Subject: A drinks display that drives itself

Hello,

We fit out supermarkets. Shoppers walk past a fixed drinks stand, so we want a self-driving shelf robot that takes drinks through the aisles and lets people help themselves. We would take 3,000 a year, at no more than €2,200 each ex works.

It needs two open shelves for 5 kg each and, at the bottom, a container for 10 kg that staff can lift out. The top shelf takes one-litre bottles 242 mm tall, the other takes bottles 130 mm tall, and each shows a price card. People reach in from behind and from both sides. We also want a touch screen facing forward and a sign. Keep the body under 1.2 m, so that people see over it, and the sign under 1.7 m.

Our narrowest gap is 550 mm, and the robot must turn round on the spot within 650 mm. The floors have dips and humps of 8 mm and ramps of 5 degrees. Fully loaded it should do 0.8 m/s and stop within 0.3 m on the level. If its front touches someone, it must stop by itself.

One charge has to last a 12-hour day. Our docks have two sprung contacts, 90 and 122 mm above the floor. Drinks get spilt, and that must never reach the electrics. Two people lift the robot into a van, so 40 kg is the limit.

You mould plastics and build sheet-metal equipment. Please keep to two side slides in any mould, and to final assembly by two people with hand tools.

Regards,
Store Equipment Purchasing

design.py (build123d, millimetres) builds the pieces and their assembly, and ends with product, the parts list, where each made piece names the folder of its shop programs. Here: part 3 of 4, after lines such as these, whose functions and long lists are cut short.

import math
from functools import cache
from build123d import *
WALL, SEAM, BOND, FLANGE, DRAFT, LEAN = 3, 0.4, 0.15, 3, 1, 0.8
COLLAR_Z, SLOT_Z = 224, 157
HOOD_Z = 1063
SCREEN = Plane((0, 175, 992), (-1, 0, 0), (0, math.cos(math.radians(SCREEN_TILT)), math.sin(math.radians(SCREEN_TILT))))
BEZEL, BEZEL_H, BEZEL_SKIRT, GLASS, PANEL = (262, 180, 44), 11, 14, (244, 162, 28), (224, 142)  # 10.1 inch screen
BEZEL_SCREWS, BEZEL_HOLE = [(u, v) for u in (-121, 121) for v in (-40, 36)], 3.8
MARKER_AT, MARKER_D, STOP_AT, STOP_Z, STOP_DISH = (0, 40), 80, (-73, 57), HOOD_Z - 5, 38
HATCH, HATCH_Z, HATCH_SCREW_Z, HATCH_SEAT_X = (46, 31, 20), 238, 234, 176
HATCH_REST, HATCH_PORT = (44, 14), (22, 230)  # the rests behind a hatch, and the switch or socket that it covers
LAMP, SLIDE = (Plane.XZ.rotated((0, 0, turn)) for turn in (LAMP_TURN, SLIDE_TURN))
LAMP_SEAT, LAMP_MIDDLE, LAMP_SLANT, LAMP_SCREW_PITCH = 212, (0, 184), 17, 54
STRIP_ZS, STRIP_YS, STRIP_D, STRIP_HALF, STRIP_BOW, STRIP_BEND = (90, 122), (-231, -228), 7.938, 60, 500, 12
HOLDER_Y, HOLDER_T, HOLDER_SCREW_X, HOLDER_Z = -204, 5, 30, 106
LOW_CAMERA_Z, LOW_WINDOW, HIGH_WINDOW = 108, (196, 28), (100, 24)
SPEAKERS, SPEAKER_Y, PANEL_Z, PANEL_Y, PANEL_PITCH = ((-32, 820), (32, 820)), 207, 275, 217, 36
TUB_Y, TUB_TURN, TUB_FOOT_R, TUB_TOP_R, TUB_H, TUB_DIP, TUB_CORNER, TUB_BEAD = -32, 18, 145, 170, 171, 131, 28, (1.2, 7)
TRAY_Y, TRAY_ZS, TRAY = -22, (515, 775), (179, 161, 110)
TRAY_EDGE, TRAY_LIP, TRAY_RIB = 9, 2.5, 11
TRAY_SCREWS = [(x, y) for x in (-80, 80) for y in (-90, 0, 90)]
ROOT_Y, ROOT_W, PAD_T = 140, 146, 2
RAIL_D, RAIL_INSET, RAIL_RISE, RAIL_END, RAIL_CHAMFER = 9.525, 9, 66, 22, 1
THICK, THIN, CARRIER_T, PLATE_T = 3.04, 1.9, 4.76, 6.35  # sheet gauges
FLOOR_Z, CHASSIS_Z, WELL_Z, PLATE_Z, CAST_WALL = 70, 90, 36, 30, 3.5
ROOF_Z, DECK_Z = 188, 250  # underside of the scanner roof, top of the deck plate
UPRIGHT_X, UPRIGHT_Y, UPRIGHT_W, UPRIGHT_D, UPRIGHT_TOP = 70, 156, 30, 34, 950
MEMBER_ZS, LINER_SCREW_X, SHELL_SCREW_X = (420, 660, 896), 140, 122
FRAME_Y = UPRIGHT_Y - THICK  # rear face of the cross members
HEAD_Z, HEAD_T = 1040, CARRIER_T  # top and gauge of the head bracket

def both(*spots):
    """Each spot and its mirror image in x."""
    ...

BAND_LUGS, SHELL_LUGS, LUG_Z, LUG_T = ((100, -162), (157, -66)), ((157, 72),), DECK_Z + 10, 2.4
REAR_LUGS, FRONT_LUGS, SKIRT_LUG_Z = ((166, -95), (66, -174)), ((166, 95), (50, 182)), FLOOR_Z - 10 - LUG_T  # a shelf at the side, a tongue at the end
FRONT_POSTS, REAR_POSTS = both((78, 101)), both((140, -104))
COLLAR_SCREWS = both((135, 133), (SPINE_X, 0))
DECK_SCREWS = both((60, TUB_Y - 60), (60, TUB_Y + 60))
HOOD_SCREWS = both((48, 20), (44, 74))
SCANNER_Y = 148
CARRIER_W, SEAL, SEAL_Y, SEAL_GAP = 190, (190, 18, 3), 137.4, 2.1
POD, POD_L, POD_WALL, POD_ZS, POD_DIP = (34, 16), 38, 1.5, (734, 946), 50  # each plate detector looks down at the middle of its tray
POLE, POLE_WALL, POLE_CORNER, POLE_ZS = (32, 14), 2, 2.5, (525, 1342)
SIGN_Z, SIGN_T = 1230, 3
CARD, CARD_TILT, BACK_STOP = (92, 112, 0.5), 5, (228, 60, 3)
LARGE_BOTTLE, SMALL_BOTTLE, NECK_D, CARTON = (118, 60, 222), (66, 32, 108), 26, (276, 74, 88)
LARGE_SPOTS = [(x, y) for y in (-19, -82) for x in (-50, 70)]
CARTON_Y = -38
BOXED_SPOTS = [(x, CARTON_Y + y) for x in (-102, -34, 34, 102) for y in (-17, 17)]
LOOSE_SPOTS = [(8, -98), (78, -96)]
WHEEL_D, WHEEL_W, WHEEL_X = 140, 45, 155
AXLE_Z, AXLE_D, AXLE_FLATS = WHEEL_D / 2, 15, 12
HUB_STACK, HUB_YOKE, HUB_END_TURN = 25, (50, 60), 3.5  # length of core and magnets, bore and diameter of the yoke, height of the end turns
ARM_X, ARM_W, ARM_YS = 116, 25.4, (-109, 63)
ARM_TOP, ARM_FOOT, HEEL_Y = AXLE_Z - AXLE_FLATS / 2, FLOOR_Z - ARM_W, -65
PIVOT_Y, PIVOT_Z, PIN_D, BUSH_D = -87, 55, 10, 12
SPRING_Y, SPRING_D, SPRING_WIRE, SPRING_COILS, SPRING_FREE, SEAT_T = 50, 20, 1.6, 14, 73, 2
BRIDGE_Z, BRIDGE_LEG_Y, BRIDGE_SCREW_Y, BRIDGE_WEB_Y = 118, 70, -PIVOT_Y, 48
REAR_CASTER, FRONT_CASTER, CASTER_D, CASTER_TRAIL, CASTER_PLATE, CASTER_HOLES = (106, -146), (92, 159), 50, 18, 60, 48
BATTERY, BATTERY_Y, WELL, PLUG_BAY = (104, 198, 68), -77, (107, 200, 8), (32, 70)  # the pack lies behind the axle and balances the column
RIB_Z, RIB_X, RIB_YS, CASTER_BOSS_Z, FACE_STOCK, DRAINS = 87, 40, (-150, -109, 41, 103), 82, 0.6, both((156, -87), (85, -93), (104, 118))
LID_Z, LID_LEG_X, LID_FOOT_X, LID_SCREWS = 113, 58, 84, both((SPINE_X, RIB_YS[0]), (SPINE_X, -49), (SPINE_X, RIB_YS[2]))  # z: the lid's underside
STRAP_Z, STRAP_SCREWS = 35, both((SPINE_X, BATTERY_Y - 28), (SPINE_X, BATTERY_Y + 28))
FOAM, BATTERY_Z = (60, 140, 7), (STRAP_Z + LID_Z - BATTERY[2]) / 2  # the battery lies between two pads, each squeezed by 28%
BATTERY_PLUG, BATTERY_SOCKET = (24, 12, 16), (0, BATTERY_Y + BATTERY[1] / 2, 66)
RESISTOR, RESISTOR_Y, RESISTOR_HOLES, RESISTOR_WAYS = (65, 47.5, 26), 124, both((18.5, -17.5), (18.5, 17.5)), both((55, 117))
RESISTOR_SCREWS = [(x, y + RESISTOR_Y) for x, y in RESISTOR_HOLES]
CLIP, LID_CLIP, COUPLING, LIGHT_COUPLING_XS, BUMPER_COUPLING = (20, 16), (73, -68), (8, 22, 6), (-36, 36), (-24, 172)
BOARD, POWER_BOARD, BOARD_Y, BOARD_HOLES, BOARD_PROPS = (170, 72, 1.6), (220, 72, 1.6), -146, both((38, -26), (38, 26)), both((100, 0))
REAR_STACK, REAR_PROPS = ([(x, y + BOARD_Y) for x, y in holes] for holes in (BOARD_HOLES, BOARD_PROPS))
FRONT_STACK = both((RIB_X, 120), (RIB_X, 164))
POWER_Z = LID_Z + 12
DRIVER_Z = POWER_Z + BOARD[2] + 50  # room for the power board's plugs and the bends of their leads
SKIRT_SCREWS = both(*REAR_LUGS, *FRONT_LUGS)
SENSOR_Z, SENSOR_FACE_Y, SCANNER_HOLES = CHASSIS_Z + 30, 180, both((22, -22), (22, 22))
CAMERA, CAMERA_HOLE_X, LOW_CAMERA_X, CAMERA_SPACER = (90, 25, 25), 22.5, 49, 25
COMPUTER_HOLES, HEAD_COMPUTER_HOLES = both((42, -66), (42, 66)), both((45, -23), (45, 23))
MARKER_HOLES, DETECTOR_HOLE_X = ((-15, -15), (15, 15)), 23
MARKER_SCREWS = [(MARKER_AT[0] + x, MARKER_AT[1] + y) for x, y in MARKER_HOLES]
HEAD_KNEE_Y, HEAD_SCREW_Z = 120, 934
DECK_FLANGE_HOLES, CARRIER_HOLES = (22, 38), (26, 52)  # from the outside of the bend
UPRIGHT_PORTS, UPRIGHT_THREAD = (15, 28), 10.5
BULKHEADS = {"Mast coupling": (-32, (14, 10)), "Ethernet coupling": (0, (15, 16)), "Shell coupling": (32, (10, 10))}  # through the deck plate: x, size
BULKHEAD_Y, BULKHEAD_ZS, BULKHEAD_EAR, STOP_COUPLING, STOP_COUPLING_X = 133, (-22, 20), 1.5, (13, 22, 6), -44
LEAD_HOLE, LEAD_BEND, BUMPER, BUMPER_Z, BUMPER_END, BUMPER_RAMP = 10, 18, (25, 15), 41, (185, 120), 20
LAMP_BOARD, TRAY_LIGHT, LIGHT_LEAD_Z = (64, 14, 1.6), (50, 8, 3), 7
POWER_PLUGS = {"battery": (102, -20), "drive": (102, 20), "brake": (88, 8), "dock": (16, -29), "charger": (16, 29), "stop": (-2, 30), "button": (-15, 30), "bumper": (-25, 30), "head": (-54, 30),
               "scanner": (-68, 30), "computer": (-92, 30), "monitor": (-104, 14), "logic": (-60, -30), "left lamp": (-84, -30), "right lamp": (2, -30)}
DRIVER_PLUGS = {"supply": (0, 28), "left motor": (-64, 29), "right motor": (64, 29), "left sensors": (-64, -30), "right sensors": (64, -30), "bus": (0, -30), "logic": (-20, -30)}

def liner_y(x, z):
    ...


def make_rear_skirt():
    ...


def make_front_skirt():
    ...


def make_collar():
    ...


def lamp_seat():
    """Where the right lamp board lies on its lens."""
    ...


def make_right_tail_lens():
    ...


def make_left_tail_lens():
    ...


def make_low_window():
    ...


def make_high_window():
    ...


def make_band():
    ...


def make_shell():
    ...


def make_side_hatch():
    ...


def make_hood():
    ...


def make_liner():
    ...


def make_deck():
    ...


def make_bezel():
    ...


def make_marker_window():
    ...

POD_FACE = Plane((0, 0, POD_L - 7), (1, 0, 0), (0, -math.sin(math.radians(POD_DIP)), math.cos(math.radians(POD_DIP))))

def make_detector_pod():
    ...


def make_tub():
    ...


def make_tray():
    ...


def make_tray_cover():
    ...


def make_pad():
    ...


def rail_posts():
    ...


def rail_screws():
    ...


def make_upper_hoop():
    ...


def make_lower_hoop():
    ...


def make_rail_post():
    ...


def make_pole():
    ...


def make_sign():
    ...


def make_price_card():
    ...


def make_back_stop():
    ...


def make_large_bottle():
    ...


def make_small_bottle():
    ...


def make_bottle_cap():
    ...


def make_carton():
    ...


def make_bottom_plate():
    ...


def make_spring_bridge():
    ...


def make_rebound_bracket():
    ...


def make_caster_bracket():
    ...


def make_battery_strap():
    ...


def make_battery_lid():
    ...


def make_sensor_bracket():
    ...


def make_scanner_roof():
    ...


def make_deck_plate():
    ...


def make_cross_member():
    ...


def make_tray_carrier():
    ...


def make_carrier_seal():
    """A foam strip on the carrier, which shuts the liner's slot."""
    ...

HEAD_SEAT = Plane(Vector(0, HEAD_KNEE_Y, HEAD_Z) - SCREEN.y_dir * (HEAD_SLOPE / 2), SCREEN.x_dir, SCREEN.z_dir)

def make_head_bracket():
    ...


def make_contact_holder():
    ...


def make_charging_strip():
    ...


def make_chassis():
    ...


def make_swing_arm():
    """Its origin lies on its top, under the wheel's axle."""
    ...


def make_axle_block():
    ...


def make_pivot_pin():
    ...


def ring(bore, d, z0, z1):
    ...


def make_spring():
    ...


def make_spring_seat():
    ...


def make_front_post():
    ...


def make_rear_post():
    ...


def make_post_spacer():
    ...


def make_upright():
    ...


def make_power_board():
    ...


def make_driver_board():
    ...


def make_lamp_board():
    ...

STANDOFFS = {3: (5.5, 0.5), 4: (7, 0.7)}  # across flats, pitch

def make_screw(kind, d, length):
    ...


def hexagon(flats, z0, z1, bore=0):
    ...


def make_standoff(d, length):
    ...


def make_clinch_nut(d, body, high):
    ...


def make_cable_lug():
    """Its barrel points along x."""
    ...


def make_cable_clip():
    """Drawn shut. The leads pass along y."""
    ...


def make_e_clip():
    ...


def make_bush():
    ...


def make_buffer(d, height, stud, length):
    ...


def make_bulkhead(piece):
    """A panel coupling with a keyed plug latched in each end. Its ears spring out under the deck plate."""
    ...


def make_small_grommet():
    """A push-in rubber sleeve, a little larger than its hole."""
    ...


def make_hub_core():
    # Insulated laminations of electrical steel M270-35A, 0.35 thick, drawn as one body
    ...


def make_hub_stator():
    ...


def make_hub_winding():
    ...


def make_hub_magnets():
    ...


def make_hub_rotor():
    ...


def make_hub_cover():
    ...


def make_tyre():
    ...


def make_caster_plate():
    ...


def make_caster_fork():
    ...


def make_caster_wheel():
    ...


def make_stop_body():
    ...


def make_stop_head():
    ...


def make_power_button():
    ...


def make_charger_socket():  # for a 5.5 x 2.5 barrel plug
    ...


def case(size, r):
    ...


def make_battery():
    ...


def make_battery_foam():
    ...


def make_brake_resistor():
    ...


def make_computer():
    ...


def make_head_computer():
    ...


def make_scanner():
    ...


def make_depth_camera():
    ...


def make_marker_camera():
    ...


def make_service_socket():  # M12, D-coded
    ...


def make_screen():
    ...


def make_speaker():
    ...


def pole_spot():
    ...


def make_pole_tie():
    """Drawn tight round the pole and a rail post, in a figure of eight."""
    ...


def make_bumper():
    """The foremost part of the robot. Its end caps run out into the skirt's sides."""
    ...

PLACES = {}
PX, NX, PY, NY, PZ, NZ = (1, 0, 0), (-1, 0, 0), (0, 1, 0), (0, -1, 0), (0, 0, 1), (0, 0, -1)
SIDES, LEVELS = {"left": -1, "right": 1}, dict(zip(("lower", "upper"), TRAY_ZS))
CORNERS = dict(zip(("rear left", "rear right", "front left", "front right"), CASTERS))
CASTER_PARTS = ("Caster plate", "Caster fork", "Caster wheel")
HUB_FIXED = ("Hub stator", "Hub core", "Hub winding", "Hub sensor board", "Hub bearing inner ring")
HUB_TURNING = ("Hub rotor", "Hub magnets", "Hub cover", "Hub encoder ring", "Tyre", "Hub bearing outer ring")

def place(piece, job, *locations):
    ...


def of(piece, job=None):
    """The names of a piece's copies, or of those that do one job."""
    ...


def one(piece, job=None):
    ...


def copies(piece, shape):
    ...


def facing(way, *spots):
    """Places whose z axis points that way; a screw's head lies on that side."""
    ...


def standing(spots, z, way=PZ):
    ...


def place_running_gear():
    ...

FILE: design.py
def place_base_electrics():
    place("Battery", "", Pos(0, BATTERY_Y, BATTERY_Z))
    place("Battery plug", "", *facing(PY, BATTERY_SOCKET))
    sunk = (FOAM[2] - BATTERY_Z + STRAP_Z) / 2  # the pads are drawn free, and give this much at each face
    place("Battery foam", "", Pos(0, BATTERY_Y, STRAP_Z - sunk), Pos(0, BATTERY_Y, BATTERY_Z + BATTERY[2] - sunk))
    place("Standoff M4x35", "strap", *standing(STRAP_SCREWS, FLOOR_Z, NZ))
    place("Battery strap", "", Pos(0, BATTERY_Y, STRAP_Z - THIN))
    place("Screw M4x8", "strap", *standing(STRAP_SCREWS, STRAP_Z - THIN, NZ))
    place("Battery lid", "", Pos(0, 0, LID_Z))
    place("Clinch nut M4", "Battery lid-1", *standing(COMPUTER_HOLES, LID_Z, NZ))
    place("Clinch standoff M4x12", "Battery lid-1", *standing(REAR_STACK, LID_Z))
    place("Cable clip", "Battery lid-1", *standing(both(LID_CLIP), CHASSIS_Z + THIN))
    place("Screw M4x8", "lid", *standing(LID_SCREWS, CHASSIS_Z + THIN))
    place("Computer", "", Pos(0, 0, LID_Z + THIN))
    place("Screw M4x6", "computer", *standing(COMPUTER_HOLES, LID_Z + THIN + 2))
    place("Standoff M4x35", "boards", *standing(REAR_PROPS, CHASSIS_Z))
    place("Power board", "", Pos(0, BOARD_Y, POWER_Z))
    place("Standoff M4x50", "", *standing(REAR_STACK, POWER_Z + BOARD[2]))
    place("Driver board", "", Pos(0, BOARD_Y, DRIVER_Z))
    place("Screw M4x8", "boards", *standing(REAR_PROPS, POWER_Z + BOARD[2]), *standing(REAR_STACK, DRIVER_Z + BOARD[2]))
    place("Brake resistor", "", *facing(NZ, (0, RESISTOR_Y, FLOOR_Z)))
    place("Small grommet", "Chassis-1", *standing(RESISTOR_WAYS, FLOOR_Z, NZ))
    place("Screw M4x12", "resistor", *standing(RESISTOR_SCREWS, FLOOR_Z - 3.5, NZ))
    place("Coupling", "Chassis-1", *standing([BUMPER_COUPLING], FLOOR_Z, NZ))
    place("Standoff M4x30", "sensors", *standing(FRONT_STACK, CHASSIS_Z))
    place("Sensor bracket", "", Pos(0, 0, SENSOR_Z))
    place("Screw M4x8", "sensors", *standing(FRONT_STACK, SENSOR_Z + THIN))
    place("Scanner", "", Pos(0, SCANNER_Y, SENSOR_Z + THIN))
    place("Screw M3x6", "scanner", *standing([(x, y + SCANNER_Y) for x, y in SCANNER_HOLES], SENSOR_Z, NZ))
    place("Depth camera", "low", *facing(PY, *both((LOW_CAMERA_X, SENSOR_FACE_Y, LOW_CAMERA_Z))))
    place("Screw M3x6", "cameras", *facing(NY, *both(*((LOW_CAMERA_X + way * CAMERA_HOLE_X, SENSOR_FACE_Y - THIN, LOW_CAMERA_Z) for way in (-1, 1)))))


def place_frame():
    place("Front post", "", *standing(FRONT_POSTS, CHASSIS_Z))
    place("Rear post", "", *standing(REAR_POSTS, CHASSIS_Z))
    place("Screw M6x35", "posts", *standing(FRONT_POSTS + REAR_POSTS, FLOOR_Z, NZ))
    place("Scanner roof", "", Pos(0, 0, ROOF_Z))
    place("Upright", "", *standing(both((UPRIGHT_X, UPRIGHT_Y)), 0))
    place("Screw M6x16", "uprights", *standing(both(*((UPRIGHT_X, UPRIGHT_Y + y) for y in UPRIGHT_PORTS)), ROOF_Z, NZ))
    place("Post spacer", "", *standing(FRONT_POSTS, ROOF_Z + THICK))
    place("Deck plate", "", Pos(0, 0, DECK_Z - THICK))
    place("Clinch nut M4", "Deck plate-1", *(facing((-s, 0, 0), (s * (HATCH_SEAT_X - THICK), 0, HATCH_SCREW_Z))[0] for s in SIDES.values()))
    place("Clinch nut M4", "Deck plate-1", *standing(DECK_SCREWS + both(*BAND_LUGS, *SHELL_LUGS), DECK_Z - THICK, NZ))
    for piece, (x, _) in BULKHEADS.items():
        place(piece, "", Pos(x, BULKHEAD_Y, DECK_Z))
    for piece, s in (("Service socket", -1), ("Main switch", 1)):
        place(piece, "", *facing((s, 0, 0), (s * HATCH_SEAT_X, *HATCH_PORT)))
        place("Panel nut", piece, *facing((s, 0, 0), (s * (HATCH_SEAT_X - THICK), *HATCH_PORT)))
    place("Washer M6", "", *standing(FRONT_POSTS, DECK_Z))
    place("Screw M6x75", "", *standing(FRONT_POSTS, DECK_Z + 3))
    place("Screw M6x16", "deck plate", *standing(REAR_POSTS, DECK_Z))
    place("Screw M5x12", "deck plate", *facing(NY, *both(*((UPRIGHT_X, FRAME_Y, DECK_Z - THICK + h) for h in DECK_FLANGE_HOLES))))
    place("Cross member", "", *facing(NY, *((0, UPRIGHT_Y, z) for z in MEMBER_ZS)))
    for member, z in zip(of("Cross member"), MEMBER_ZS):
        place("Clinch nut M4", member, *facing(PY, *both((LINER_SCREW_X, UPRIGHT_Y, z))))
        place("Cable clip", member, *facing(PY, (0, UPRIGHT_Y, z)))
        place("Screw M5x12", "members", *facing(NY, *both((UPRIGHT_X, FRAME_Y, z))))
        place("Tapping screw 4.2x16", "shell", *facing(NY, *both((SHELL_SCREW_X, FRAME_Y, z))))
        place("Screw M4x8", "liner", *facing(NY, *both((LINER_SCREW_X, FRAME_Y - WALL, z))))
    place("Coupling", "Cross member-2", *facing(NY, *((x, FRAME_Y, MEMBER_ZS[1]) for x in LIGHT_COUPLING_XS)))
    place("Stop coupling", "Cross member-3", *facing(NY, (STOP_COUPLING_X, FRAME_Y, MEMBER_ZS[2])))


def place_head():
    back, z = UPRIGHT_Y + CAMERA_SPACER, MEMBER_ZS[-1]
    place("Depth camera", "high", *facing(PY, (0, back, z)))
    place("Standoff M3x25", "", *facing(NY, *both((CAMERA_HOLE_X, back, z))))
    place("Screw M3x8", "", *facing(NY, *both((CAMERA_HOLE_X, FRAME_Y, z))))
    place("Head bracket", "", Pos(0, 0, HEAD_Z - HEAD_T))
    place("Screw M5x14", "head", *facing(NY, *both((UPRIGHT_X, UPRIGHT_Y - HEAD_T, HEAD_SCREW_Z))))
    place("Marker camera", "", Pos(*MARKER_AT, HEAD_Z))
    place("Screw M3x10", "marker", *standing(MARKER_SCREWS, HEAD_Z + 2))
    place("Clinch nut M3", "Head bracket-1", *standing(MARKER_SCREWS, HEAD_Z - HEAD_T, NZ))
    for job, z, (sheet, t) in zip(LEVELS, POD_ZS, (("Tray carrier-2", CARRIER_T), ("Head bracket-1", HEAD_T))):
        pod = facing(NY, (0, UPRIGHT_Y - t, z))[0]
        place("Detector pod", job, pod)
        place("Plate detector", job, pod * POD_FACE.offset(-POD_WALL).location * Location((0, -2), (180, 0, 0)))
        place("Clinch nut M3", sheet, *facing(PY, *both((DETECTOR_HOLE_X, UPRIGHT_Y, z))))
        place("Small grommet", sheet, *facing(PY, (0, UPRIGHT_Y, z)))
        place("Screw M3x10", job, *facing(NY, *both((DETECTOR_HOLE_X, UPRIGHT_Y - t - 2, z))))
    place("Standoff M3x8", "", *(HEAD_SEAT.location * Pos(x, y) for x, y in HEAD_COMPUTER_HOLES))
    place("Head computer", "", HEAD_SEAT.offset(8).location)
    place("Screw M3x6", "head computer", *(HEAD_SEAT.location * Pos(x, y, 9.6) for x, y in HEAD_COMPUTER_HOLES))
    place("Hood", "", Pos())
    place("Tapping screw 4.2x16", "hood", *standing(HOOD_SCREWS, HEAD_Z - HEAD_T, NZ))
    place("Marker window", "", Pos(*MARKER_AT, HOOD_Z - 1.5))
    place("Stop button body", "", Pos(*STOP_AT, STOP_Z))
    place("Stop button head", "", Pos(*STOP_AT, STOP_Z))
    place("Stop button nut", "", Pos(*STOP_AT, STOP_Z - WALL))
    place("Bezel", "", SCREEN.location)
    place("Screen", "", SCREEN.offset(BEZEL_H - 1.2).location)
    place("Tapping screw 2.9x9.5", "bezel", *(SCREEN.location * at for at in standing(BEZEL_SCREWS, -WALL, NZ)))
    place("Aerial", "", SCREEN.location * Pos(80, -25, -WALL - 1))

def place_covers():
    for piece in ("Rear skirt", "Front skirt", "Low window", "Bumper", "Collar", "Left tail lens", "Right tail lens", "Band", "Shell", "High window", "Deck", "Liner"):
        place(piece, "", Pos())
    place("Standoff M4x10", "skirt", *standing(SKIRT_SCREWS, FLOOR_Z, NZ))
    place("Screw M4x8", "skirt", *standing(SKIRT_SCREWS, SKIRT_LUG_Z, NZ))
    place("Contact holder", "", *facing(NY, (0, HOLDER_Y + HOLDER_T, HOLDER_Z)))
    place("Tapping screw 4.2x16", "holder", *facing(PY, *both((HOLDER_SCREW_X, HOLDER_Y + HOLDER_T, HOLDER_Z))))
    for s, y, z in zip(SIDES.values(), STRIP_YS, STRIP_ZS):
        place("Charging strip", "", Pos(0, y, z))
        place("Nut M8", "outer", *facing(NY, *both((STRIP_HALF, HOLDER_Y, z))))
        place("Nut M8", "inner", *facing(PY, *both((STRIP_HALF, HOLDER_Y + HOLDER_T, z))))
        lug = Plane((s * STRIP_HALF, HOLDER_Y + HOLDER_T + 4, z), (-s, 0, 0), PY).location  # between two nuts, so that no plastic lies in the contact
        place("Cable lug", "", lug)
        place("Nut M8", "lug", lug * Pos(0, 0, 0.8))
    place("Standoff M4x60", "", *standing(COLLAR_SCREWS, CHASSIS_Z))
    place("Screw M4x8", "collar", *standing(COLLAR_SCREWS, SLOT_Z - 4))
    seat = Plane(lamp_seat())
    for side, s in SIDES.items():
        board = Plane(*(Vector(s * v.X, v.Y, v.Z) for v in (seat.origin, seat.x_dir, seat.z_dir))).offset(-LAMP_BOARD[2]).location
        place("Lamp board", side, board)
        place("Tapping screw 2.9x9.5", side, *(board * at for at in standing(both((LAMP_SCREW_PITCH / 2, 0)), 0, NZ)))
        place("Side hatch", side, Rot(0, 0, 90 - 90 * s))
        place("Screw M4x8", f"{side} hatch", *facing((s, 0, 0), (s * (HATCH_SEAT_X + 2.5), 0, HATCH_SCREW_Z)))
    place("Standoff M4x10", "covers", *standing(both(*SHELL_LUGS, *BAND_LUGS), DECK_Z))
    place("Screw M4x8", "shell", *standing(both(*SHELL_LUGS), LUG_Z + LUG_T))
    place("Screw M4x8", "band", *standing(both(*BAND_LUGS), LUG_Z + LUG_T))
    place("Sealing screw M4x8", "", *standing(DECK_SCREWS, DECK_Z + WALL))
    place("Speaker", "", *facing(PY, *((x, SPEAKER_Y, z) for x, z in SPEAKERS)))
    for piece, (x,) in zip(("Power button", "Charger socket"), both((PANEL_PITCH / 2,))):
        place(piece, "", *facing(PY, (x, PANEL_Y, PANEL_Z)))
        place("Panel nut", "", *facing(PY, (x, PANEL_Y - WALL, PANEL_Z)))


def place_load_spaces():
    place("Tub", "", Location((0, TUB_Y, DECK_Z + WALL), (0, 0, TUB_TURN)))
    for job, z in LEVELS.items():
        tray = Pos(0, TRAY_Y, z)
        for piece in ("Tray", "Tray cover", "Pad"):
            place(piece, job, tray)
        place("Tray light", job, *facing(NY, (0, liner_y(TRAY_LIGHT[0] / 2, z), z + LIGHT_LEAD_Z)))  # on the liner, behind the root wall
        place("Tray carrier", job, tray * Pos(0, 0, -TRAY_RIB - CARRIER_T))
        place("Carrier seal", job, Pos(0, SEAL_Y, z - TRAY_RIB))
        place("Screw M5x14", "carriers", *facing(NY, *both(*((UPRIGHT_X, UPRIGHT_Y - CARRIER_T, z - TRAY_RIB - h) for h in CARRIER_HOLES))))
        place("Tapping screw 3.5x16", job, *(tray * at for at in standing(TRAY_SCREWS, -TRAY_RIB - CARRIER_T - 2.5, NZ)))
        place("Lower hoop", job, tray * Pos(0, 0, RAIL_D / 2))
        place("Upper hoop", job, tray * Pos(0, 0, RAIL_D / 2 + RAIL_RISE))
        place("Rail post", job, *(tray * at for at in standing(rail_posts(), RAIL_D)))
        place("Screw M4x10", job, *(tray * at for at in standing(rail_screws(), -WALL, NZ)))
        place("Price card", job, tray * Location((0, RAIL_INSET - TRAY[1], RAIL_D / 2 + RAIL_RISE), (90 - CARD_TILT, 0, 0)) * Pos(0, 7, RAIL_D / 2))
        place("Pole tie", job, *(Pos(*pole_spot(), z + h) for h in (RAIL_D + 6, RAIL_RISE - 10)))
    place("Back stop", "", *facing(NY, (0, TRAY_Y + ROOT_Y, TRAY_ZS[1])))
    x, y = pole_spot()
    place("Pole", "", Pos(x, y))
    place("Sign", "", *facing(NY, (x, y + POLE[1] / 2 + SIGN_T, SIGN_Z)))
    low, high = (Pos(0, TRAY_Y, z + PAD_T) for z in TRAY_ZS)
    place("Carton", "", low * Pos(0, CARTON_Y))
    for size, height, job, tray, spots in (("Large", LARGE_BOTTLE[2], "upper", high, LARGE_SPOTS), ("Small", SMALL_BOTTLE[2], "lower", low, LOOSE_SPOTS), ("Small", SMALL_BOTTLE[2], "boxed", low * Pos(0, 0, 2), BOXED_SPOTS)):
        place(f"{size} bottle", job, *(tray * at for at in standing(spots, 0)))
        place(f"{size} bottle cap", job, *(tray * at for at in standing(spots, height)))


if __name__ == "__main__":
    for stage in (place_running_gear, place_base_electrics, place_frame, place_head, place_covers, place_load_spaces):
        stage()
    assembly = Compound(children=[
        *copies("Chassis", make_chassis()),  # Chassis
        *copies("Bottom plate", make_bottom_plate()),  # Bottom plate
        *copies("Swing arm", make_swing_arm()),  # Swing arm
        *copies("Axle block", make_axle_block()),  # Axle block
        *copies("Pivot pin", make_pivot_pin()),  # Pivot pin
        *copies("Spring", make_spring()),  # Spring
        *copies("Spring seat", make_spring_seat()),  # Spring seat
        *copies("Spring bridge", make_spring_bridge()),  # Spring bridge
        *copies("Rebound bracket", make_rebound_bracket()),  # Rebound bracket
        *copies("Caster bracket", make_caster_bracket()),  # Caster bracket
        *copies("Battery lid", make_battery_lid()),  # Battery lid
        *copies("Battery strap", make_battery_strap()),  # Battery strap
        *copies("Battery foam", make_battery_foam()),  # Battery foam
        *copies("Sensor bracket", make_sensor_bracket()),  # Sensor bracket
        *copies("Power board", make_power_board()),  # Power board
        *copies("Driver board", make_driver_board()),  # Driver board
        *copies("Lamp board", make_lamp_board()),  # Lamp board
        *copies("Front post", make_front_post()),  # Front post
        *copies("Rear post", make_rear_post()),  # Rear post
        *copies("Post spacer", make_post_spacer()),  # Post spacer
        *copies("Scanner roof", make_scanner_roof()),  # Scanner roof
        *copies("Deck plate", make_deck_plate()),  # Deck plate
        *copies("Upright", make_upright()),  # Upright
        *copies("Cross member", make_cross_member()),  # Cross member
        *copies("Tray carrier", make_tray_carrier()),  # Tray carrier
        *copies("Carrier seal", make_carrier_seal()),  # Carrier seal
        *copies("Head bracket", make_head_bracket()),  # Head bracket
        *copies("Rear skirt", make_rear_skirt()),  # Rear skirt
        *copies("Front skirt", make_front_skirt()),  # Front skirt
        *copies("Low window", make_low_window()),  # Low window
        *copies("Contact holder", make_contact_holder()),  # Contact holder
        *copies("Charging strip", make_charging_strip()),  # Charging strip
        *copies("Collar", make_collar()),  # Collar
        *copies("Left tail lens", make_left_tail_lens()),  # Left tail lens
        *copies("Right tail lens", make_right_tail_lens()),  # Right tail lens
        *copies("Band", make_band()),  # Band
        *copies("Shell", make_shell()),  # Shell
        *copies("High window", make_high_window()),  # High window
        *copies("Side hatch", make_side_hatch()),  # Side hatch
        *copies("Hood", make_hood()),  # Hood
        *copies("Marker window", make_marker_window()),  # Marker window
        *copies("Detector pod", make_detector_pod()),  # Detector pod
        *copies("Bezel", make_bezel()),  # Bezel
        *copies("Deck", make_deck()),  # Deck
        *copies("Liner", make_liner()),  # Liner
        *copies("Tub", make_tub()),  # Tub
        *copies("Tray", make_tray()),  # Tray
        *copies("Tray cover", make_tray_cover()),  # Tray cover
        *copies("Pad", make_pad()),  # Pad
        *copies("Lower hoop", make_lower_hoop()),  # Lower hoop
        *copies("Upper hoop", make_upper_hoop()),  # Upper hoop
        *copies("Rail post", make_rail_post()),  # Rail post
        *copies("Back stop", make_back_stop()),  # Back stop
        *copies("Pole", make_pole()),  # Pole
        *copies("Sign", make_sign()),  # Sign
        *copies("Price card", make_price_card()),  # Price card
        *copies("Hub stator", make_hub_stator()),  # Hub stator
        *copies("Hub core", make_hub_core()),  # Hub core
        *copies("Hub winding", make_hub_winding()),  # Hub winding
        *copies("Hub sensor board", ring(22, HUB_YOKE[0] - 2, -12, -3)),  # Hub sensor board
        *copies("Hub bearing inner ring", ring(AXLE_D, 20.4, 0, 9)),  # Hub bearing inner ring
        *copies("Hub bearing outer ring", ring(20.6, 32, 0, 9)),  # Hub bearing outer ring
        *copies("Hub rotor", make_hub_rotor()),  # Hub rotor
        *copies("Hub magnets", make_hub_magnets()),  # Hub magnets
        *copies("Hub cover", make_hub_cover()),  # Hub cover
        *copies("Hub encoder ring", ring(40, 48, -17, -13)),  # Hub encoder ring
        *copies("Tyre", make_tyre()),  # Tyre
        *copies("Caster plate", make_caster_plate()),  # Caster plate
        *copies("Caster fork", make_caster_fork()),  # Caster fork
        *copies("Caster wheel", make_caster_wheel()),  # Caster wheel
        *copies("Bush", make_bush()),  # Bush
        *copies("Bump buffer", make_buffer(20, 20, 6, 10)),  # Bump buffer
        *copies("Rebound buffer", make_buffer(15, 8, 4, 6)),  # Rebound buffer
        *copies("Battery", make_battery()),  # Battery
        *copies("Battery plug", case(BATTERY_PLUG, 3)),  # Battery plug
        *copies("Brake resistor", make_brake_resistor()),  # Brake resistor
        *copies("Computer", make_computer()),  # Computer
        *copies("Head computer", make_head_computer()),  # Head computer
        *copies("Scanner", make_scanner()),  # Scanner
        *copies("Depth camera", make_depth_camera()),  # Depth camera
        *copies("Marker camera", make_marker_camera()),  # Marker camera
        *copies("Plate detector", case((18, 10, 2.5), 1)),  # Plate detector
        *copies("Screen", make_screen()),  # Screen
        *copies("Speaker", make_speaker()),  # Speaker
        *copies("Aerial", case((40, 10, 1), 1)),  # Aerial
        *copies("Tray light", case(TRAY_LIGHT, 1)),  # Tray light
        *copies("Bumper", make_bumper()),  # Bumper
        *copies("Stop button body", make_stop_body()),  # Stop button body
        *copies("Stop button head", make_stop_head()),  # Stop button head
        *copies("Stop button nut", hexagon(19, -4, 0, 16)),  # Stop button nut
        *copies("Power button", make_power_button()),  # Power button
        *copies("Main switch", make_power_button()),  # Main switch
        *copies("Charger socket", make_charger_socket()),  # Charger socket
        *copies("Service socket", make_service_socket()),  # Service socket
        *copies("Panel nut", hexagon(14, -3, 0, 12)),  # Panel nut
        *copies("Mast coupling", make_bulkhead("Mast coupling")),  # Mast coupling
        *copies("Ethernet coupling", make_bulkhead("Ethernet coupling")),  # Ethernet coupling
        *copies("Shell coupling", make_bulkhead("Shell coupling")),  # Shell coupling
        *copies("Stop coupling", case(STOP_COUPLING, 1)),  # Stop coupling
        *copies("Small grommet", make_small_grommet()),  # Small grommet
        *copies("Pole tie", make_pole_tie()),  # Pole tie
        *copies("E-clip", make_e_clip()),  # E-clip
        *copies("Nut M4", hexagon(7, 0, 3.2, 4)),  # Nut M4
        *copies("Nut M6", hexagon(10, 0, 5.2, 6)),  # Nut M6
        *copies("Washer M6", ring(6.4, 17, 0, 3)),  # Washer M6
        *copies("Clinch nut M3", make_clinch_nut(3, 6.3, 1.5)),  # Clinch nut M3
        *copies("Clinch nut M4", make_clinch_nut(4, 7.9, 2)),  # Clinch nut M4
        *copies("Clinch standoff M4x12", ring(4, 7.1, 0, 12)),  # Clinch standoff M4x12
        *copies("Cable lug", make_cable_lug()),  # Cable lug
        *copies("Cable clip", make_cable_clip()),  # Cable clip
        *copies("Coupling", case(COUPLING, 1)),  # Coupling
        *copies("Nut M8", hexagon(13, 0, 4, 8)),  # Nut M8
        *copies("Standoff M3x8", make_standoff(3, 8)),  # Standoff M3x8
        *copies("Standoff M3x25", make_standoff(3, 25)),  # Standoff M3x25
        *copies("Standoff M4x10", make_standoff(4, 10)),  # Standoff M4x10
        *copies("Standoff M4x30", make_standoff(4, 30)),  # Standoff M4x30
        *copies("Standoff M4x35", make_standoff(4, 35)),  # Standoff M4x35
        *copies("Standoff M4x40", make_standoff(4, 40)),  # Standoff M4x40
        *copies("Standoff M4x50", make_standoff(4, 50)),  # Standoff M4x50
        *copies("Standoff M4x60", make_standoff(4, 60)),  # Standoff M4x60
        *copies("Screw M3x6", make_screw("ISO7380", 3, 6)),  # Screw M3x6
        *copies("Screw M3x8", make_screw("ISO7380", 3, 8)),  # Screw M3x8
        *copies("Screw M3x10", make_screw("ISO7380", 3, 10)),  # Screw M3x10
        *copies("Screw M4x6", make_screw("ISO7380", 4, 6)),  # Screw M4x6
        *copies("Screw M4x8", make_screw("ISO7380", 4, 8)),  # Screw M4x8
        *copies("Screw M4x10", make_screw("ISO7380", 4, 10)),  # Screw M4x10
        *copies("Screw M4x12", make_screw("ISO7380", 4, 12)),  # Screw M4x12
        *copies("Sealing screw M4x8", make_screw("ISO7380", 4, 8)),  # Sealing screw M4x8
        *copies("Screw M5x12", make_screw("ISO7380", 5, 12)),  # Screw M5x12
        *copies("Screw M5x14", make_screw("ISO7380", 5, 14)),  # Screw M5x14
        *copies("Screw M6x8", make_screw("ISO7380", 6, 8)),  # Screw M6x8
        *copies("Screw M6x12", make_screw("ISO7380", 6, 12)),  # Screw M6x12
        *copies("Screw M6x16", make_screw("ISO7380", 6, 16)),  # Screw M6x16
        *copies("Screw M6x20", make_screw("ISO7380", 6, 20)),  # Screw M6x20
        *copies("Screw M6x35", make_screw("ISO4762", 6, 35)),  # Screw M6x35
        *copies("Screw M6x75", make_screw("ISO4762", 6, 75)),  # Screw M6x75
        *copies("Tapping screw 2.9x9.5", make_screw("TAPPING", 2.9, 9.5)),  # Tapping screw 2.9x9.5
        *copies("Tapping screw 3.5x16", make_screw("TAPPING", 3.5, 16)),  # Tapping screw 3.5x16
        *copies("Tapping screw 4.2x16", make_screw("TAPPING", 4.2, 16)),  # Tapping screw 4.2x16
        *copies("Carton", make_carton()),  # Carton
        *copies("Large bottle", make_large_bottle()),  # Large bottle
        *copies("Large bottle cap", make_bottle_cap()),  # Large bottle cap
        *copies("Small bottle", make_small_bottle()),  # Small bottle
        *copies("Small bottle cap", make_bottle_cap()),  # Small bottle cap
    ])

    def thread(male, d, pitch, *ends):
        return {"male": male, "d": d, "pitch": pitch, "from": list(ends[0]), "to": list(ends[1])}

    def axial(male, d, pitch, z0, z1, spots=((0, 0),)):
        return [thread(male, d, pitch, (x, y, z0), (x, y, z1)) for x, y in spots]

    def made(folder, material, finish, **more):
        return {"folder": folder, "material": material, "finish": finish, **more}

    def bought(name, material, finish, grams, **more):
        return {"bought": name, "material": material, "finish": finish, "grams": grams, **more}

    def standoff(d, length, grams):
        flats, pitch = STANDOFFS[d]
        threads = axial(True, d, pitch, -1.5 * pitch, -2 * d) + axial(False, d, pitch, length, length - 2 * d)
        return bought(f"male-female hexagon standoff M{d} x {length} + {2 * d}, {flats:g} across flats, brass", "brass", "brass", grams, threads=threads)

    def put(names, way, travel=40):
        return {"put": names, "from": list(way), "travel": travel}

    def group(name, first, *steps):
        return {"group": name, "steps": [{"put": first}, *steps]}

    def parts(pieces, job):
        return [name for piece in pieces for name in of(piece, job)]

    def drive_steps(side):
        s, bushes = SIDES[side], of("Bush", side)
        return [
            group(f"{side} drive", of("Swing arm", side), put(bushes[:1], NX), put(bushes[1:], PX), put(parts(HUB_FIXED + HUB_TURNING, side), PZ, 100), put(of("Axle block", side), PZ, 80),
                  put(of("Screw M6x35", side), NZ), put(of("Spring seat", f"{side} arm"), PZ), put(of("Screw M4x8", f"{side} arm"), PZ),
                  put(of("Caster bracket", side), PZ), put(of("Screw M6x20", side), PZ), put(parts(CASTER_PARTS, f"rear {side}"), NZ, 80), put(of("Screw M6x8", side), NZ, 20)),
            put([f"@{side} drive"], NZ, 150), put(of("Pivot pin", side), (s, 0, 0), 80), put(of("E-clip", side), NZ), put(of("Spring", side), PZ, 80),
            group(f"{side} bridge", of("Spring bridge", side), put(of("Bump buffer", side), NZ), put(of("Spring seat", f"{side} bridge"), NZ), put(of("Screw M4x10", f"{side} bridge"), NZ),
                  put(parts(("Nut M4", "Nut M6"), side), PZ)),
            put([f"@{side} bridge"], PZ, 80),
            group(f"{side} rebound", of("Rebound bracket", side), put(of("Rebound buffer", side), PZ), put(of("Nut M4", f"{side} rebound"), NZ)), put([f"@{side} rebound"], NZ, 60),
        ]

    def lamp_steps(side):
        inward = (-SIDES[side] * LAMP.z_dir.X, -LAMP.z_dir.Y, 0)
        return [group(f"{side} lamp", of(f"{side.title()} tail lens"), put(of("Lamp board", side), inward, 20), put(of("Tapping screw 2.9x9.5", side), inward, 20)), put([f"@{side} lamp"], inward, 25)]

    def tray_steps(job):
        return [
            group(f"{job} rail", of("Lower hoop", job), put(of("Rail post", job), PZ), put(of("Upper hoop", job), PZ)),
            group(f"{job} tray", of("Tray", job), put([f"@{job} rail"], PZ), put(of("Screw M4x10", job), NZ)),
            {"put": [f"@{job} tray"], "path": [[0, 0, 8], [0, -400, 0]]}, {"put": of("Tray cover", job), "path": [[0, 0, -12], [0, -400, 0]]}, put(of("Tapping screw 3.5x16", job), NZ, 20),
        ]

    def pod_steps(job):
        return group(f"{job} pod", of("Detector pod", job), put(of("Plate detector", job), PY))

    def lay(names, lift):
        return {"put": names, "path": [[0, 0, lift], [0, -450, 0]]}

    def cable(d, colour, *spots, first="frame"):
        """A lead through spots (x, y, z), each with the way it runs there if that isn't toward its neighbours."""
        at = [Vector(spot[:3]) for spot in spots]
        ways = [Vector(spot[3]) if len(spot) > 3 else sum(((b - a).normalized() for a, b in zip(at[max(k - 1, 0):k + 1], at[max(k, 1):k + 2])), Vector()) for k, spot in enumerate(spots)]
        return {"d": d, "finish": f"{colour} rubber", "through": [["frame" if k else first, list(spot), list(way.normalized())] for k, (spot, way) in enumerate(zip(at, ways))]}

    def riser(x, start=0):
        """The harness climbs through a clip on the front of each cross member."""
        return [(x, UPRIGHT_Y + 4, z + end * CLIP[1] / 2, PZ) for z in MEMBER_ZS if z > start for end in (-1, 1)]

    def below(coupling, pin=0):
        """A lead comes forward over the scanner roof, and bends up into a coupling's lower plug."""
        x, z = BULKHEADS[coupling][0] + pin, DECK_Z + BULKHEAD_ZS[0]
        return [(x, BULKHEAD_Y - LEAD_BEND, z - LEAD_BEND, PY), (x, BULKHEAD_Y, z, PZ)]

    def above(coupling, pin=0):
        return [(BULKHEADS[coupling][0] + pin, BULKHEAD_Y, DECK_Z + BULKHEAD_ZS[1] + rise, PZ) for rise in (0, LEAD_BEND)]

    def on_stop_coupling(end):
        return STOP_COUPLING_X, FRAME_Y - STOP_COUPLING[2] / 2, MEMBER_ZS[2] + end * STOP_COUPLING[1] / 2, PZ

    def lid_clip(s, x):
        """A clip on the battery lid's foot keeps the swing of a motor's leads off their plugs."""
        return [(s * (LID_CLIP[0] + x), LID_CLIP[1] - end * CLIP[1] / 2, CHASSIS_Z + THIN + 4, NY) for end in (-1, 1)]

    def plugged(spot, z, plug, pin=0):
        """A lead rises straight from its socket through the height of its mated plug."""
        heights = (10, 22) if "motor" in plug else (0, 22) if plug in ("battery", "drive", "supply", "brake", "dock", "charger") else (0, 10)
        return [(spot[0] + pin, spot[1] + BOARD_Y, z + BOARD[2] + h, PZ) for h in heights]

    def power(plug, pin=0):
        return plugged(POWER_PLUGS[plug], POWER_Z, plug, pin)

    def driver(plug):
        return plugged(DRIVER_PLUGS[plug], DRIVER_Z, plug)

    def into(spots):
        return [(*spot[:3], NZ) for spot in reversed(spots)]

    def computer(x, end, way):
        """A socket in the computer's rear (-1) or front (1) end."""
        return x, 54 * end, LID_Z + THIN + 14, way

    def pack(x):
        return x, BATTERY_SOCKET[1] + BATTERY_PLUG[2], BATTERY_SOCKET[2], PY

    def on(piece, job, *spot):
        """A spot of a copy, given in the piece's own coordinates."""
        return tuple((next(at for its, at in PLACES[piece] if its == job) * Pos(*spot)).position)

    HUB = "brushless hub motor 140 x 45, 24 V 100 W, 5 N m, 200 rpm, two 6002-2RS bearings, Hall sensors, 4096-count encoder and soft rubber tread, 55 Shore A"
    CASTER = "swivel castor, top plate 60 x 60, 50 x 20 polyurethane, trail 18, 40 kg"
    STOP = "emergency stop button 16 mm, low 30 mm head, twist release, 2 NC, 24 V 3 A"
    PACK = "lithium-ion battery pack 7S8P, 25.9 V 20.8 Ah, 30 A, with protection board, thermistor, CAN fuel gauge, switch input and keyed plug"
    ARM_RANGE = [-4.7, 4.7]  # the drive wheel follows the floor 10 mm above and below the casters
    DECK_NUTS, HEAD_NUTS = of("Clinch nut M4", "Deck plate-1"), of("Clinch nut M3", "Head bracket-1")
    CORES = ((-1, "red"), (1, "black"))

    product = {
        "name": "Tray delivery robot with shop fittings",
        "yearly": 3000,
        "pieces": {
            "Chassis": made("chassis", "aluminium A380", "aluminium"),
            "Bottom plate": made("bottom_plate", "mild steel S235", "black paint"),
            "Swing arm": made("swing_arm", "aluminium 6061-T6", "aluminium"),
            "Axle block": made("axle_block", "aluminium 6061-T6", "aluminium"),
            "Pivot pin": made("pivot_pin", "stainless steel 303", "stainless steel"),
            "Spring": made("spring", "spring steel", "blackened steel"),
            "Spring seat": made("spring_seat", "PA6", "white plastic"),
            "Spring bridge": made("spring_bridge", "structural steel S355", "zinc steel"),
            "Rebound bracket": made("rebound_bracket", "structural steel S355", "zinc steel"),
            "Caster bracket": made("caster_bracket", "structural steel S355", "zinc steel"),
            "Battery lid": made("battery_lid", "steel DC01", "zinc steel"),
            "Battery strap": made("battery_strap", "steel DC01", "zinc steel"),
            "Battery foam": made("battery_foam", "foam", "dark grey plastic"),
            "Sensor bracket": made("sensor_bracket", "steel DC01", "zinc steel"),
            "Power board": made("power_board", "FR4", "green plastic"),
            "Driver board": made("driver_board", "FR4", "green plastic"),
            "Lamp board": made("lamp_board", "FR4", "green plastic"),
            "Front post": made("front_post", "aluminium 6061-T6", "black paint"),
            "Rear post": made("rear_post", "aluminium 6061-T6", "aluminium"),
            "Post spacer": made("post_spacer", "aluminium 6061-T6", "aluminium"),
            "Scanner roof": made("scanner_roof", "aluminium 5052-H32", "black paint"),
            "Deck plate": made("deck_plate", "steel DC01", "zinc steel"),
            "Upright": made("upright", "aluminium 6063-T6", "aluminium"),
            "Cross member": made("cross_member", "aluminium 5052-H32", "aluminium"),
            "Tray carrier": made("tray_carrier", "aluminium 5052-H32", "aluminium"),
            "Carrier seal": made("carrier_seal", "foam", "black plastic"),
            "Head bracket": made("head_bracket", "aluminium 5052-H32", "aluminium"),
            "Rear skirt": made("rear_skirt", "ABS", "#9fadbf plastic"),
            "Front skirt": made("front_skirt", "ABS", "#9fadbf plastic"),
            "Low window": made("low_window", "PC", "black plastic"),
            "Contact holder": made("contact_holder", "acetal (POM)", "black plastic"),
            "Charging strip": made("charging_strip", "brass C260", "nickel"),
            "Collar": made("collar", "ABS", "#ffc80a plastic"),
            "Left tail lens": made("left_tail_lens", "PC", "#28f0ff plastic"),
            "Right tail lens": made("right_tail_lens", "PC", "#28f0ff plastic"),
            "Band": made("band", "ABS", "#1fc896 plastic"),
            "Shell": made("shell", "ABS", "#1fc896 plastic"),
            "High window": made("high_window", "PC", "black plastic"),
            "Side hatch": made("side_hatch", "ABS", "#ecece4 plastic"),
            "Hood": made("hood", "ABS", "#bff5d2 plastic"),
            "Marker window": made("marker_window", "PC", "#8c9098 plastic"),
            "Detector pod": made("detector_pod", "PC", "black plastic"),
            "Bezel": made("bezel", "ABS", "#141418 plastic"),
            "Deck": made("deck", "ABS", "#141418 plastic"),
            "Liner": made("liner", "ABS", "#141418 plastic"),
            "Tub": made("tub", "PP", "#aab4c8 plastic", inside="#4e545e plastic"),
            "Tray": made("tray", "ABS", "#e2e0ea plastic"),
            "Tray cover": made("tray_cover", "ABS", "#e2e0ea plastic"),
            "Pad": made("pad", "silicone", "#cfced8 plastic"),
            "Lower hoop": made("lower_hoop", "mild steel S235", "black paint"),
            "Upper hoop": made("upper_hoop", "mild steel S235", "black paint"),
            "Rail post": made("rail_post", "mild steel S235", "black paint"),
            "Back stop": made("back_stop", "acrylic", "#34302c plastic"),
            "Pole": made("pole", "PVC", "#22dc9c plastic"),
            "Sign": made("sign", "acrylic", "#e8102c plastic"),
            "Price card": made("price_card", "card", "#fdfb10 paint"),
            "Hub stator": bought(HUB, "steel", "steel", 170),
            "Hub core": bought(HUB, "electrical steel M270-35A", "steel", 570),
            "Hub winding": bought(HUB, "copper", "copper", 300),
            "Hub sensor board": bought(HUB, "FR4", "green plastic", 15),
            "Hub bearing inner ring": bought(HUB, "steel", "steel", 10),
            "Hub bearing outer ring": bought(HUB, "steel", "steel", 20),
            "Hub rotor": bought(HUB, "steel", "blackened steel", 640),
            "Hub magnets": bought(HUB, "steel", "nickel", 168),
            "Hub cover": bought(HUB, "aluminium", "aluminium", 95),
            "Hub encoder ring": bought(HUB, "steel", "blackened steel", 12),
            "Tyre": bought(HUB, "rubber", "black rubber", 290),
            "Caster plate": bought(CASTER, "zinc steel", "zinc steel", 86),
            "Caster fork": bought(CASTER, "zinc steel", "zinc steel", 93),
            "Caster wheel": bought(CASTER, "polyurethane", "grey plastic", 36),
            "Bush": bought("flanged plain bush 10 x 12 x 10, flange 18, plastic", "acetal", "dark grey plastic", 0.7),
            "Bump buffer": bought("rubber stop buffer 20 x 20, stud M6 x 10", "rubber", "black rubber", 12, threads=axial(True, 6, 1, 0, -10)),
            "Rebound buffer": bought("rubber stop buffer 15 x 8, stud M4 x 6", "rubber", "black rubber", 4, threads=axial(True, 4, 0.7, 0, -6)),
            "Battery": bought(PACK, "PVC", "#2a5fb4 plastic", 3200),
            "Battery plug": bought(PACK, "PA6", "black plastic", 12),
            "Brake resistor": bought("aluminium-housed wirewound resistor 1.5 ohm, rated 100 W on a heat sink", "aluminium", "aluminium", 115),
            "Computer": bought("fanless navigation computer with inertial unit, CAN, USB, Ethernet and analogue inputs, 12 V 8 W", "aluminium", "blackened steel", 480),
            "Head computer": bought("single-board display computer with Wi-Fi and audio amplifier, 12 V 3 W", "FR4", "green plastic", 70),
            "Scanner": bought("laser scanner (lidar), 20 m, 5 V 2 W", "PC", "black plastic", 190, threads=axial(False, 3, 0.5, 0, 7, SCANNER_HOLES)),
            "Depth camera": bought("stereo depth camera 90 x 25 x 25, 120 degrees, USB, 5 V 1.5 W", "aluminium", "aluminium", 72, threads=axial(False, 3, 0.5, 0, 8, both((CAMERA_HOLE_X, 0)))),
            "Marker camera": bought("infrared camera module 38 x 38, 120 degrees, USB, 5 V 1 W", "PC", "black plastic", 25),
            "Plate detector": bought("time-of-flight sensor module, 8 x 8 zones, 60 x 60 degrees, 5 V 0.3 W", "FR4", "black plastic", 1),
            "Screen": bought("touch screen 10.1 inch, 1280 x 800, with cover glass, 12 V 3 W", "glass", "#0c1420 plastic", 420),
            "Speaker": bought("small loudspeaker 50 x 15, 8 ohm, 1 W", "steel", "blackened steel", 35),
            "Aerial": bought("self-adhesive Wi-Fi aerial 40 x 10, 2.4 GHz", "FR4", "black plastic", 1),
            "Tray light": bought("self-adhesive LED strip 50 x 8, 12 V 0.5 W", "silicone", "white plastic", 3),
            "Bumper": bought("self-adhesive safety edge 25 x 15, hollow profile, ramped end caps, 8k2 end resistor", "rubber EPDM", "black rubber", 130),
            "Stop button body": bought(STOP, "PA6", "black plastic", 10, threads=axial(True, 16, 1, -0.5, -10)),
            "Stop button head": bought(STOP, "PA6", "#d8141e plastic", 6),
            "Stop button nut": bought("panel nut M16 x 1", "brass", "nickel", 4, threads=axial(False, 16, 1, 0, -4)),
            "Power button": bought("piezo panel push button 12 mm, momentary, 24 V 0.2 A", "stainless steel 304", "stainless steel", 8, threads=axial(True, 12, 1, 0, -12)),
            "Main switch": bought("latching panel push switch 12 mm, 36 V 2 A", "stainless steel 304", "stainless steel", 9, threads=axial(True, 12, 1, 0, -12)),
            "Charger socket": bought("DC barrel socket, panel 5.5 x 2.5, M12, 30 V 10 A", "PA6", "black plastic", 4, threads=axial(True, 12, 1, 0, -14)),
            "Service socket": bought("Ethernet panel socket M12, D-coded", "brass", "nickel", 12, threads=axial(True, 12, 1, 0, -12)),
            "Panel nut": bought("panel nut M12 x 1", "brass", "nickel", 1.5, threads=axial(False, 12, 1, 0, -3)),
            "Mast coupling": bought("six-pole keyed snap-in panel connector, 9 A, with two latching plugs", "PA6", "white plastic", 8),
            "Ethernet coupling": bought("snap-in panel coupler for Ethernet, with two latching plugs", "PA6", "black plastic", 10),
            "Shell coupling": bought("four-pole keyed snap-in panel connector, 9 A, with two latching plugs", "PA6", "white plastic", 6),
            "Stop coupling": bought("four-pole keyed latching wire-to-wire connector, 3 A, on a self-adhesive base", "PA6", "black plastic", 2.5),
            "Small grommet": bought("push-in rubber cable grommet for a 10 mm hole", "rubber EPDM", "black rubber", 0.5),
            "Pole tie": bought("cable tie 3.6 x 200", "PA6", "black plastic", 0.8, flexible=True),
            "E-clip": {"bought": "DIN6799 8"},
            "Nut M4": {"bought": "ISO4032 M4"},
            "Nut M6": {"bought": "ISO4032 M6"},
            "Washer M6": bought("heavy washer DIN7349 M6, 17 x 3", "zinc steel", "zinc steel", 4.6),
            "Clinch nut M3": {"bought": "CLINCH M3"},
            "Clinch nut M4": {"bought": "CLINCH M4"},
            "Clinch standoff M4x12": {"bought": "STANDOFF M4x12"},
            "Cable lug": bought("uninsulated crimp cable lug for an M8 stud, 2.5 mm2", "copper", "nickel", 1.5),
            "Cable clip": bought("self-adhesive latching cable clip 20 x 16", "PA6", "white plastic", 1.2),
            "Coupling": bought("two-pole latching wire-to-wire connector, 3 A, on a self-adhesive base", "PA6", "black plastic", 1.5),
            "Nut M8": {"bought": "ISO4035 M8"},
            "Standoff M3x8": standoff(3, 8, 1.78),
            "Standoff M3x25": standoff(3, 25, 5.57),
            "Standoff M4x10": standoff(4, 10, 3.61),
            "Standoff M4x30": standoff(4, 30, 10.82),
            "Standoff M4x35": standoff(4, 35, 12.6),
            "Standoff M4x40": standoff(4, 40, 14.43),
            "Standoff M4x50": standoff(4, 50, 18),
            "Standoff M4x60": standoff(4, 60, 21.6),
            "Screw M3x6": {"bought": "ISO7380 M3x6"},
            "Screw M3x8": {"bought": "ISO7380 M3x8"},
            "Screw M3x10": {"bought": "ISO7380 M3x10"},
            "Screw M4x6": {"bought": "ISO7380 M4x6"},
            "Screw M4x8": {"bought": "ISO7380 M4x8"},
            "Screw M4x10": {"bought": "ISO7380 M4x10"},
            "Screw M4x12": {"bought": "ISO7380 M4x12"},
            "Sealing screw M4x8": bought("sealing screw M4 x 8, button head with a captive seal", "stainless steel 304", "stainless steel", 1.2, threads=axial(True, 4, 0.7, 0, -8)),
            "Screw M5x12": {"bought": "ISO7380 M5x12"},
            "Screw M5x14": {"bought": "ISO7380 M5x14"},
            "Screw M6x8": {"bought": "ISO7380 M6x8"},
            "Screw M6x12": {"bought": "ISO7380 M6x12"},
            "Screw M6x16": {"bought": "ISO7380 M6x16"},
            "Screw M6x20": {"bought": "ISO7380 M6x20"},
            "Screw M6x35": {"bought": "ISO4762 M6x35"},
            "Screw M6x75": {"bought": "ISO4762 M6x75"},
            "Tapping screw 2.9x9.5": {"bought": "TAPPING 2.9x9.5"},
            "Tapping screw 3.5x16": {"bought": "TAPPING 3.5x16"},
            "Tapping screw 4.2x16": {"bought": "TAPPING 4.2x16"},
            "Carton": bought("open drinks carton", "card", "#e8a878 paint", 40, prop=True),
            "Large bottle": bought("bottled drink, 1 litre", "PET", "#ffb00a plastic", 1080, prop=True),
            "Large bottle cap": bought("bottled drink, 1 litre", "PP", "#26222a plastic", 3, prop=True),
            "Small bottle": bought("bottled drink, 150 ml", "PET", "#f08c14 plastic", 175, prop=True),
            "Small bottle cap": bought("bottled drink, 150 ml", "PP", "#26222a plastic", 3, prop=True),
        },
        "bodies": {
            "frame": ["Chassis-1"],
            **{f"{side} arm": parts(("Swing arm", "Axle block", "Bush", "Screw M6x35", "Caster bracket", "Screw M6x20", "Screw M6x8", *HUB_FIXED), side)
               + parts(("Spring seat", "Screw M4x8"), f"{side} arm") + of("Caster plate", f"rear {side}") for side in SIDES},
            **{f"{side} wheel": parts(HUB_TURNING, side) for side in SIDES},
            **{f"{corner} fork": of("Caster fork", corner) for corner in CORNERS},
            **{f"{corner} caster": of("Caster wheel", corner) for corner in CORNERS},
            "stop button": of("Stop button head"),
        },
        # Machine screws, studs and nuts go in with medium thread locker, which is listed as no join
        "joins": [
            *([bush, one("Swing arm", side), "press"] for side in SIDES for bush in of("Bush", side)),
            *([name, sheet, how] for piece, how in (("Clinch nut M3", "press"), ("Clinch nut M4", "press"), ("Clinch standoff M4x12", "press"), ("Small grommet", "press"), ("Cable clip", "glue"), ("Coupling", "glue"), ("Stop coupling", "glue"))
              for name, (sheet, _) in zip(of(piece), PLACES[piece])),
            *([one(piece), "Deck plate-1", "snap"] for piece in BULKHEADS),
            *([post, one(hoop, job), "weld"] for job in LEVELS for post in of("Rail post", job) for hoop in ("Lower hoop", "Upper hoop")),  # TIG
            *([one(a), one(b), "glue"] for a, b in (("Left tail lens", "Collar"), ("Right tail lens", "Collar"), ("Low window", "Front skirt"), ("High window", "Shell"), ("Marker window", "Hood"), ("Screen", "Bezel"))),
            *([speaker, "Shell-1", "glue"] for speaker in of("Speaker")), *([pad, "Battery-1", "glue"] for pad in of("Battery foam")),
            ["Battery foam-1", "Battery strap-1", "glue"],  # the lower pad sticks on both sides: the strap is the pack's carrier, keeps it off the well's walls, and comes out with it
            ["Bumper-1", "Front skirt-1", "glue"], ["Aerial-1", "Shell-1", "glue"], ["Back stop-1", "Tray-2", "glue"], ["Sign-1", "Pole-1", "glue"],  # adhesive tape
            *([one(a, job), one(b, job), "glue"] for a, b in (("Carrier seal", "Tray carrier"), ("Plate detector", "Detector pod")) for job in LEVELS),
            *([light, "Liner-1", "glue"] for light in of("Tray light")),
            *([one("Price card", job), one("Upper hoop", job), "glue"] for job in LEVELS),
            *([tie, other, "tie"] for job in LEVELS for tie in of("Pole tie", job) for other in ("Pole-1", of("Rail post", job)[1])),
            *([one("Pad", job), one("Tray", job), "rests"] for job in LEVELS),
            ["Tub-1", "Deck-1", "rests"], ["Carton-1", "Pad-1", "rests"],
            *([bottle, "Pad-2", "rests"] for bottle in of("Large bottle")),
            *([bottle, seat, "rests"] for job, seat in (("lower", "Pad-1"), ("boxed", "Carton-1")) for bottle in of("Small bottle", job)),
        ],

        "joints": [
            *({"name": f"{side} suspension", "type": "hinge", "on": "frame", "moves": f"{side} arm", "at": [s * ARM_X, PIVOT_Y, PIVOT_Z], "axis": NX, "range": ARM_RANGE} for side, s in SIDES.items()),
            *({"name": f"{side} drive", "type": "hinge", "on": f"{side} arm", "moves": f"{side} wheel", "at": [s * WHEEL_X, 0, AXLE_Z], "axis": NX} for side, s in SIDES.items()),
            *({"name": f"{corner} swivel", "type": "hinge", "on": seat, "moves": f"{corner} fork", "at": [x, y, FLOOR_Z - 8], "axis": PZ}
              for (corner, (x, y)), seat in zip(CORNERS.items(), ("left arm", "right arm", "frame", "frame"))),
            *({"name": f"{corner} roll", "type": "hinge", "on": f"{corner} fork", "moves": f"{corner} caster", "at": [x, y - CASTER_TRAIL, CASTER_D / 2], "axis": NX} for corner, (x, y) in CORNERS.items()),
            # The button latches inside and is let go by a twist; only its stroke is a joint
            {"name": "stop", "type": "slide", "on": "frame", "moves": "stop button", "at": [*STOP_AT, STOP_Z + 18], "axis": NZ, "range": [0, 4]},
        ],
        "stops": [
            *({"joint": f"{side} suspension", "at": ARM_RANGE[0], "between": [one("Axle block", side), one("Bump buffer", side)]} for side in SIDES),
            *({"joint": f"{side} suspension", "at": ARM_RANGE[1], "between": [one("Swing arm", side), one("Rebound buffer", side)]} for side in SIDES),
        ],
        "springs": [{"copy": one("Spring", side), "from": [f"{side} arm", [s * ARM_X, SPRING_Y, ARM_TOP + SEAT_T]], "to": ["frame", [s * ARM_X, SPRING_Y, BRIDGE_Z - SEAT_T]]} for side, s in SIDES.items()],
        "rolls": {"along": PY, "wheels": [*([f"{side} drive", one("Tyre", side)] for side in SIDES), *([f"{corner} roll", one("Caster wheel", corner)] for corner in CORNERS)]},
        # Direct drive: 655 degrees a second is 0.8 m/s. The driver's current loop holds each wheel to 3 N m in driving (86 N, for a loaded start on 5 degrees) and 2.5 N m in braking (71 N)
        # Rockers and springs put 83 N on each tyre empty and 117 N loaded, and 10 N less in a dip of 10 mm. At a friction of 0.6 the tyres then still brake with 81 N empty and 108 N loaded
        # On the level the front casters stay down to 94 N of drive and the rear ones to 85 N of braking, whatever the load. It takes 27 N m in any direction to rock the empty robot
        # There is no friction brake. The drives hold the robot on a slope; stopped by the button, it creeps down 5 degrees at 0.09 m/s on shorted windings; switched off, it rolls at 0.5 m/s, so it is parked on the level
        "drives": [{"joint": f"{side} drive", "by": [one("Hub stator", side), one("Hub rotor", side)], "rated": 5, "peak": 12, "speed": 655, "brake": False} for side in SIDES],
        "tools": [*({"on": one("Tray", job), "at": [0, TRAY_Y, z], "payload_kg": 5} for job, z in LEVELS.items()), {"on": "Tub-1", "at": [0, TUB_Y, DECK_Z + 10], "payload_kg": 10}],
        "carries": [{"on": ["Tray-1"], "newtons": 50}, {"on": ["Tray-2"], "newtons": 50}, {"on": ["Tub-1"], "newtons": 100}],
        # Supply rails
        #   25.9 V: battery, 20.8 Ah with its own protection, which the main switch behind the right hatch turns off -> power board, 25 A fuse; dock strips and charger socket feed it through diodes and a 7.5 A fuse
        #   25.9 V drive, 24 A peak: two 30 A relays in series, with precharge -> XT60 -> driver board. Each coil runs through its own NC contact of the stop button;
        #     the button, or a pressed, broken or unplugged bumper, trips a latch that drops both and takes RUN from the driver. The driver then brakes: loaded, in 8 mm from 0.1 m/s and in 0.25 m from 0.8 m/s
        #     The brake resistor on the chassis takes the energy; with the driver dead it alone stops the loaded robot in 0.6 m. Pushed by hand, the robot puts 50 W into it
        #   25.9 V logic, 3 A fuse: -> both converters, and the driver's controller and gates
        #   12 V, 3 A: converter on the power board -> computer, head computer with screen and speakers, tail lamps, relay coils
        #   5 V, 3 A: converter on the power board -> scanner
        # Each hub motor (5 A, 12 A peak): its own bridge on the driver board, with a two-way current sensor in each leg, by the phase lead; Hall sensors and encoder by the sensor lead
        # Computer: CAN to the driver board and the battery's gauge, USB to the low cameras and the scanner, Ethernet to the head computer and the service socket behind the left hatch;
        #   power button, bumper and the voltages of pack and relays by the power board. Scanner and cameras slow the robot to 0.1 m/s near things, from which it stops within the bumper's stroke
        # Head computer: screen, high camera, marker camera, plate detectors, speakers, tray lights, aerial
        # A lead of several cores is drawn as one cable, without its keyed plug
        "cables": [
            cable(6, "red", pack(7), (12, 58, 86, PZ), (34, 62, 104, PX), (62, 59, 104), (78, 34, 110), (80, -20, 120), (84, -70, 138), (112, -108, 156), (119, -140, 166), *into(power("battery"))),
            cable(3, "grey", pack(-7), (-10, 56, 84, PZ), (-22, 76, 103), (-28, 86, 119), computer(-30, 1, NY)),
            cable(2.5, "grey", pack(0), (2, 52, 82, PZ), (28, 54, 99), (58, 55, 110), (57, 30, 124), (55, -70, 130), (50, -94, 190, PZ), (60, -78, 228), (120, 6, 230), (HATCH_SEAT_X - 20, *HATCH_PORT, PX)),
            cable(4, "blue", computer(30, -1, NY), (24, -88, 152), (-30, -94, 198), (-56, -78, 228), (-120, 6, 230), (18 - HATCH_SEAT_X, *HATCH_PORT, NX)),
            cable(5, "red", *power("drive"), (98, -130, 196), (70, -138, 220), (24, -128, 222), *into(driver("supply"))),
            cable(3, "black", *power("logic"), (-57, -186, 158), (-46, -187, 192), (-31, -183, 202), *into(driver("logic"))),
            *(cable(2.5, "white", (s * (RESISTOR[0] / 2 + 10), RESISTOR_Y, FLOOR_Z - RESISTOR[2] / 2, (s, 0, 0)), (*way, FLOOR_Z, PZ), (*way, RIB_Z - 4, PZ), *turn, (66 + s, 78, 114), (86 + s, 40, 126),
                    (88 + s, -60, 146), (88 + s, -112, 162), *into(power("brake", s))) for s, way, turn in zip((-1, 1), RESISTOR_WAYS, ([(-36, 100, 96), (36, 90, 98)], [(57, 102, 102)]))),
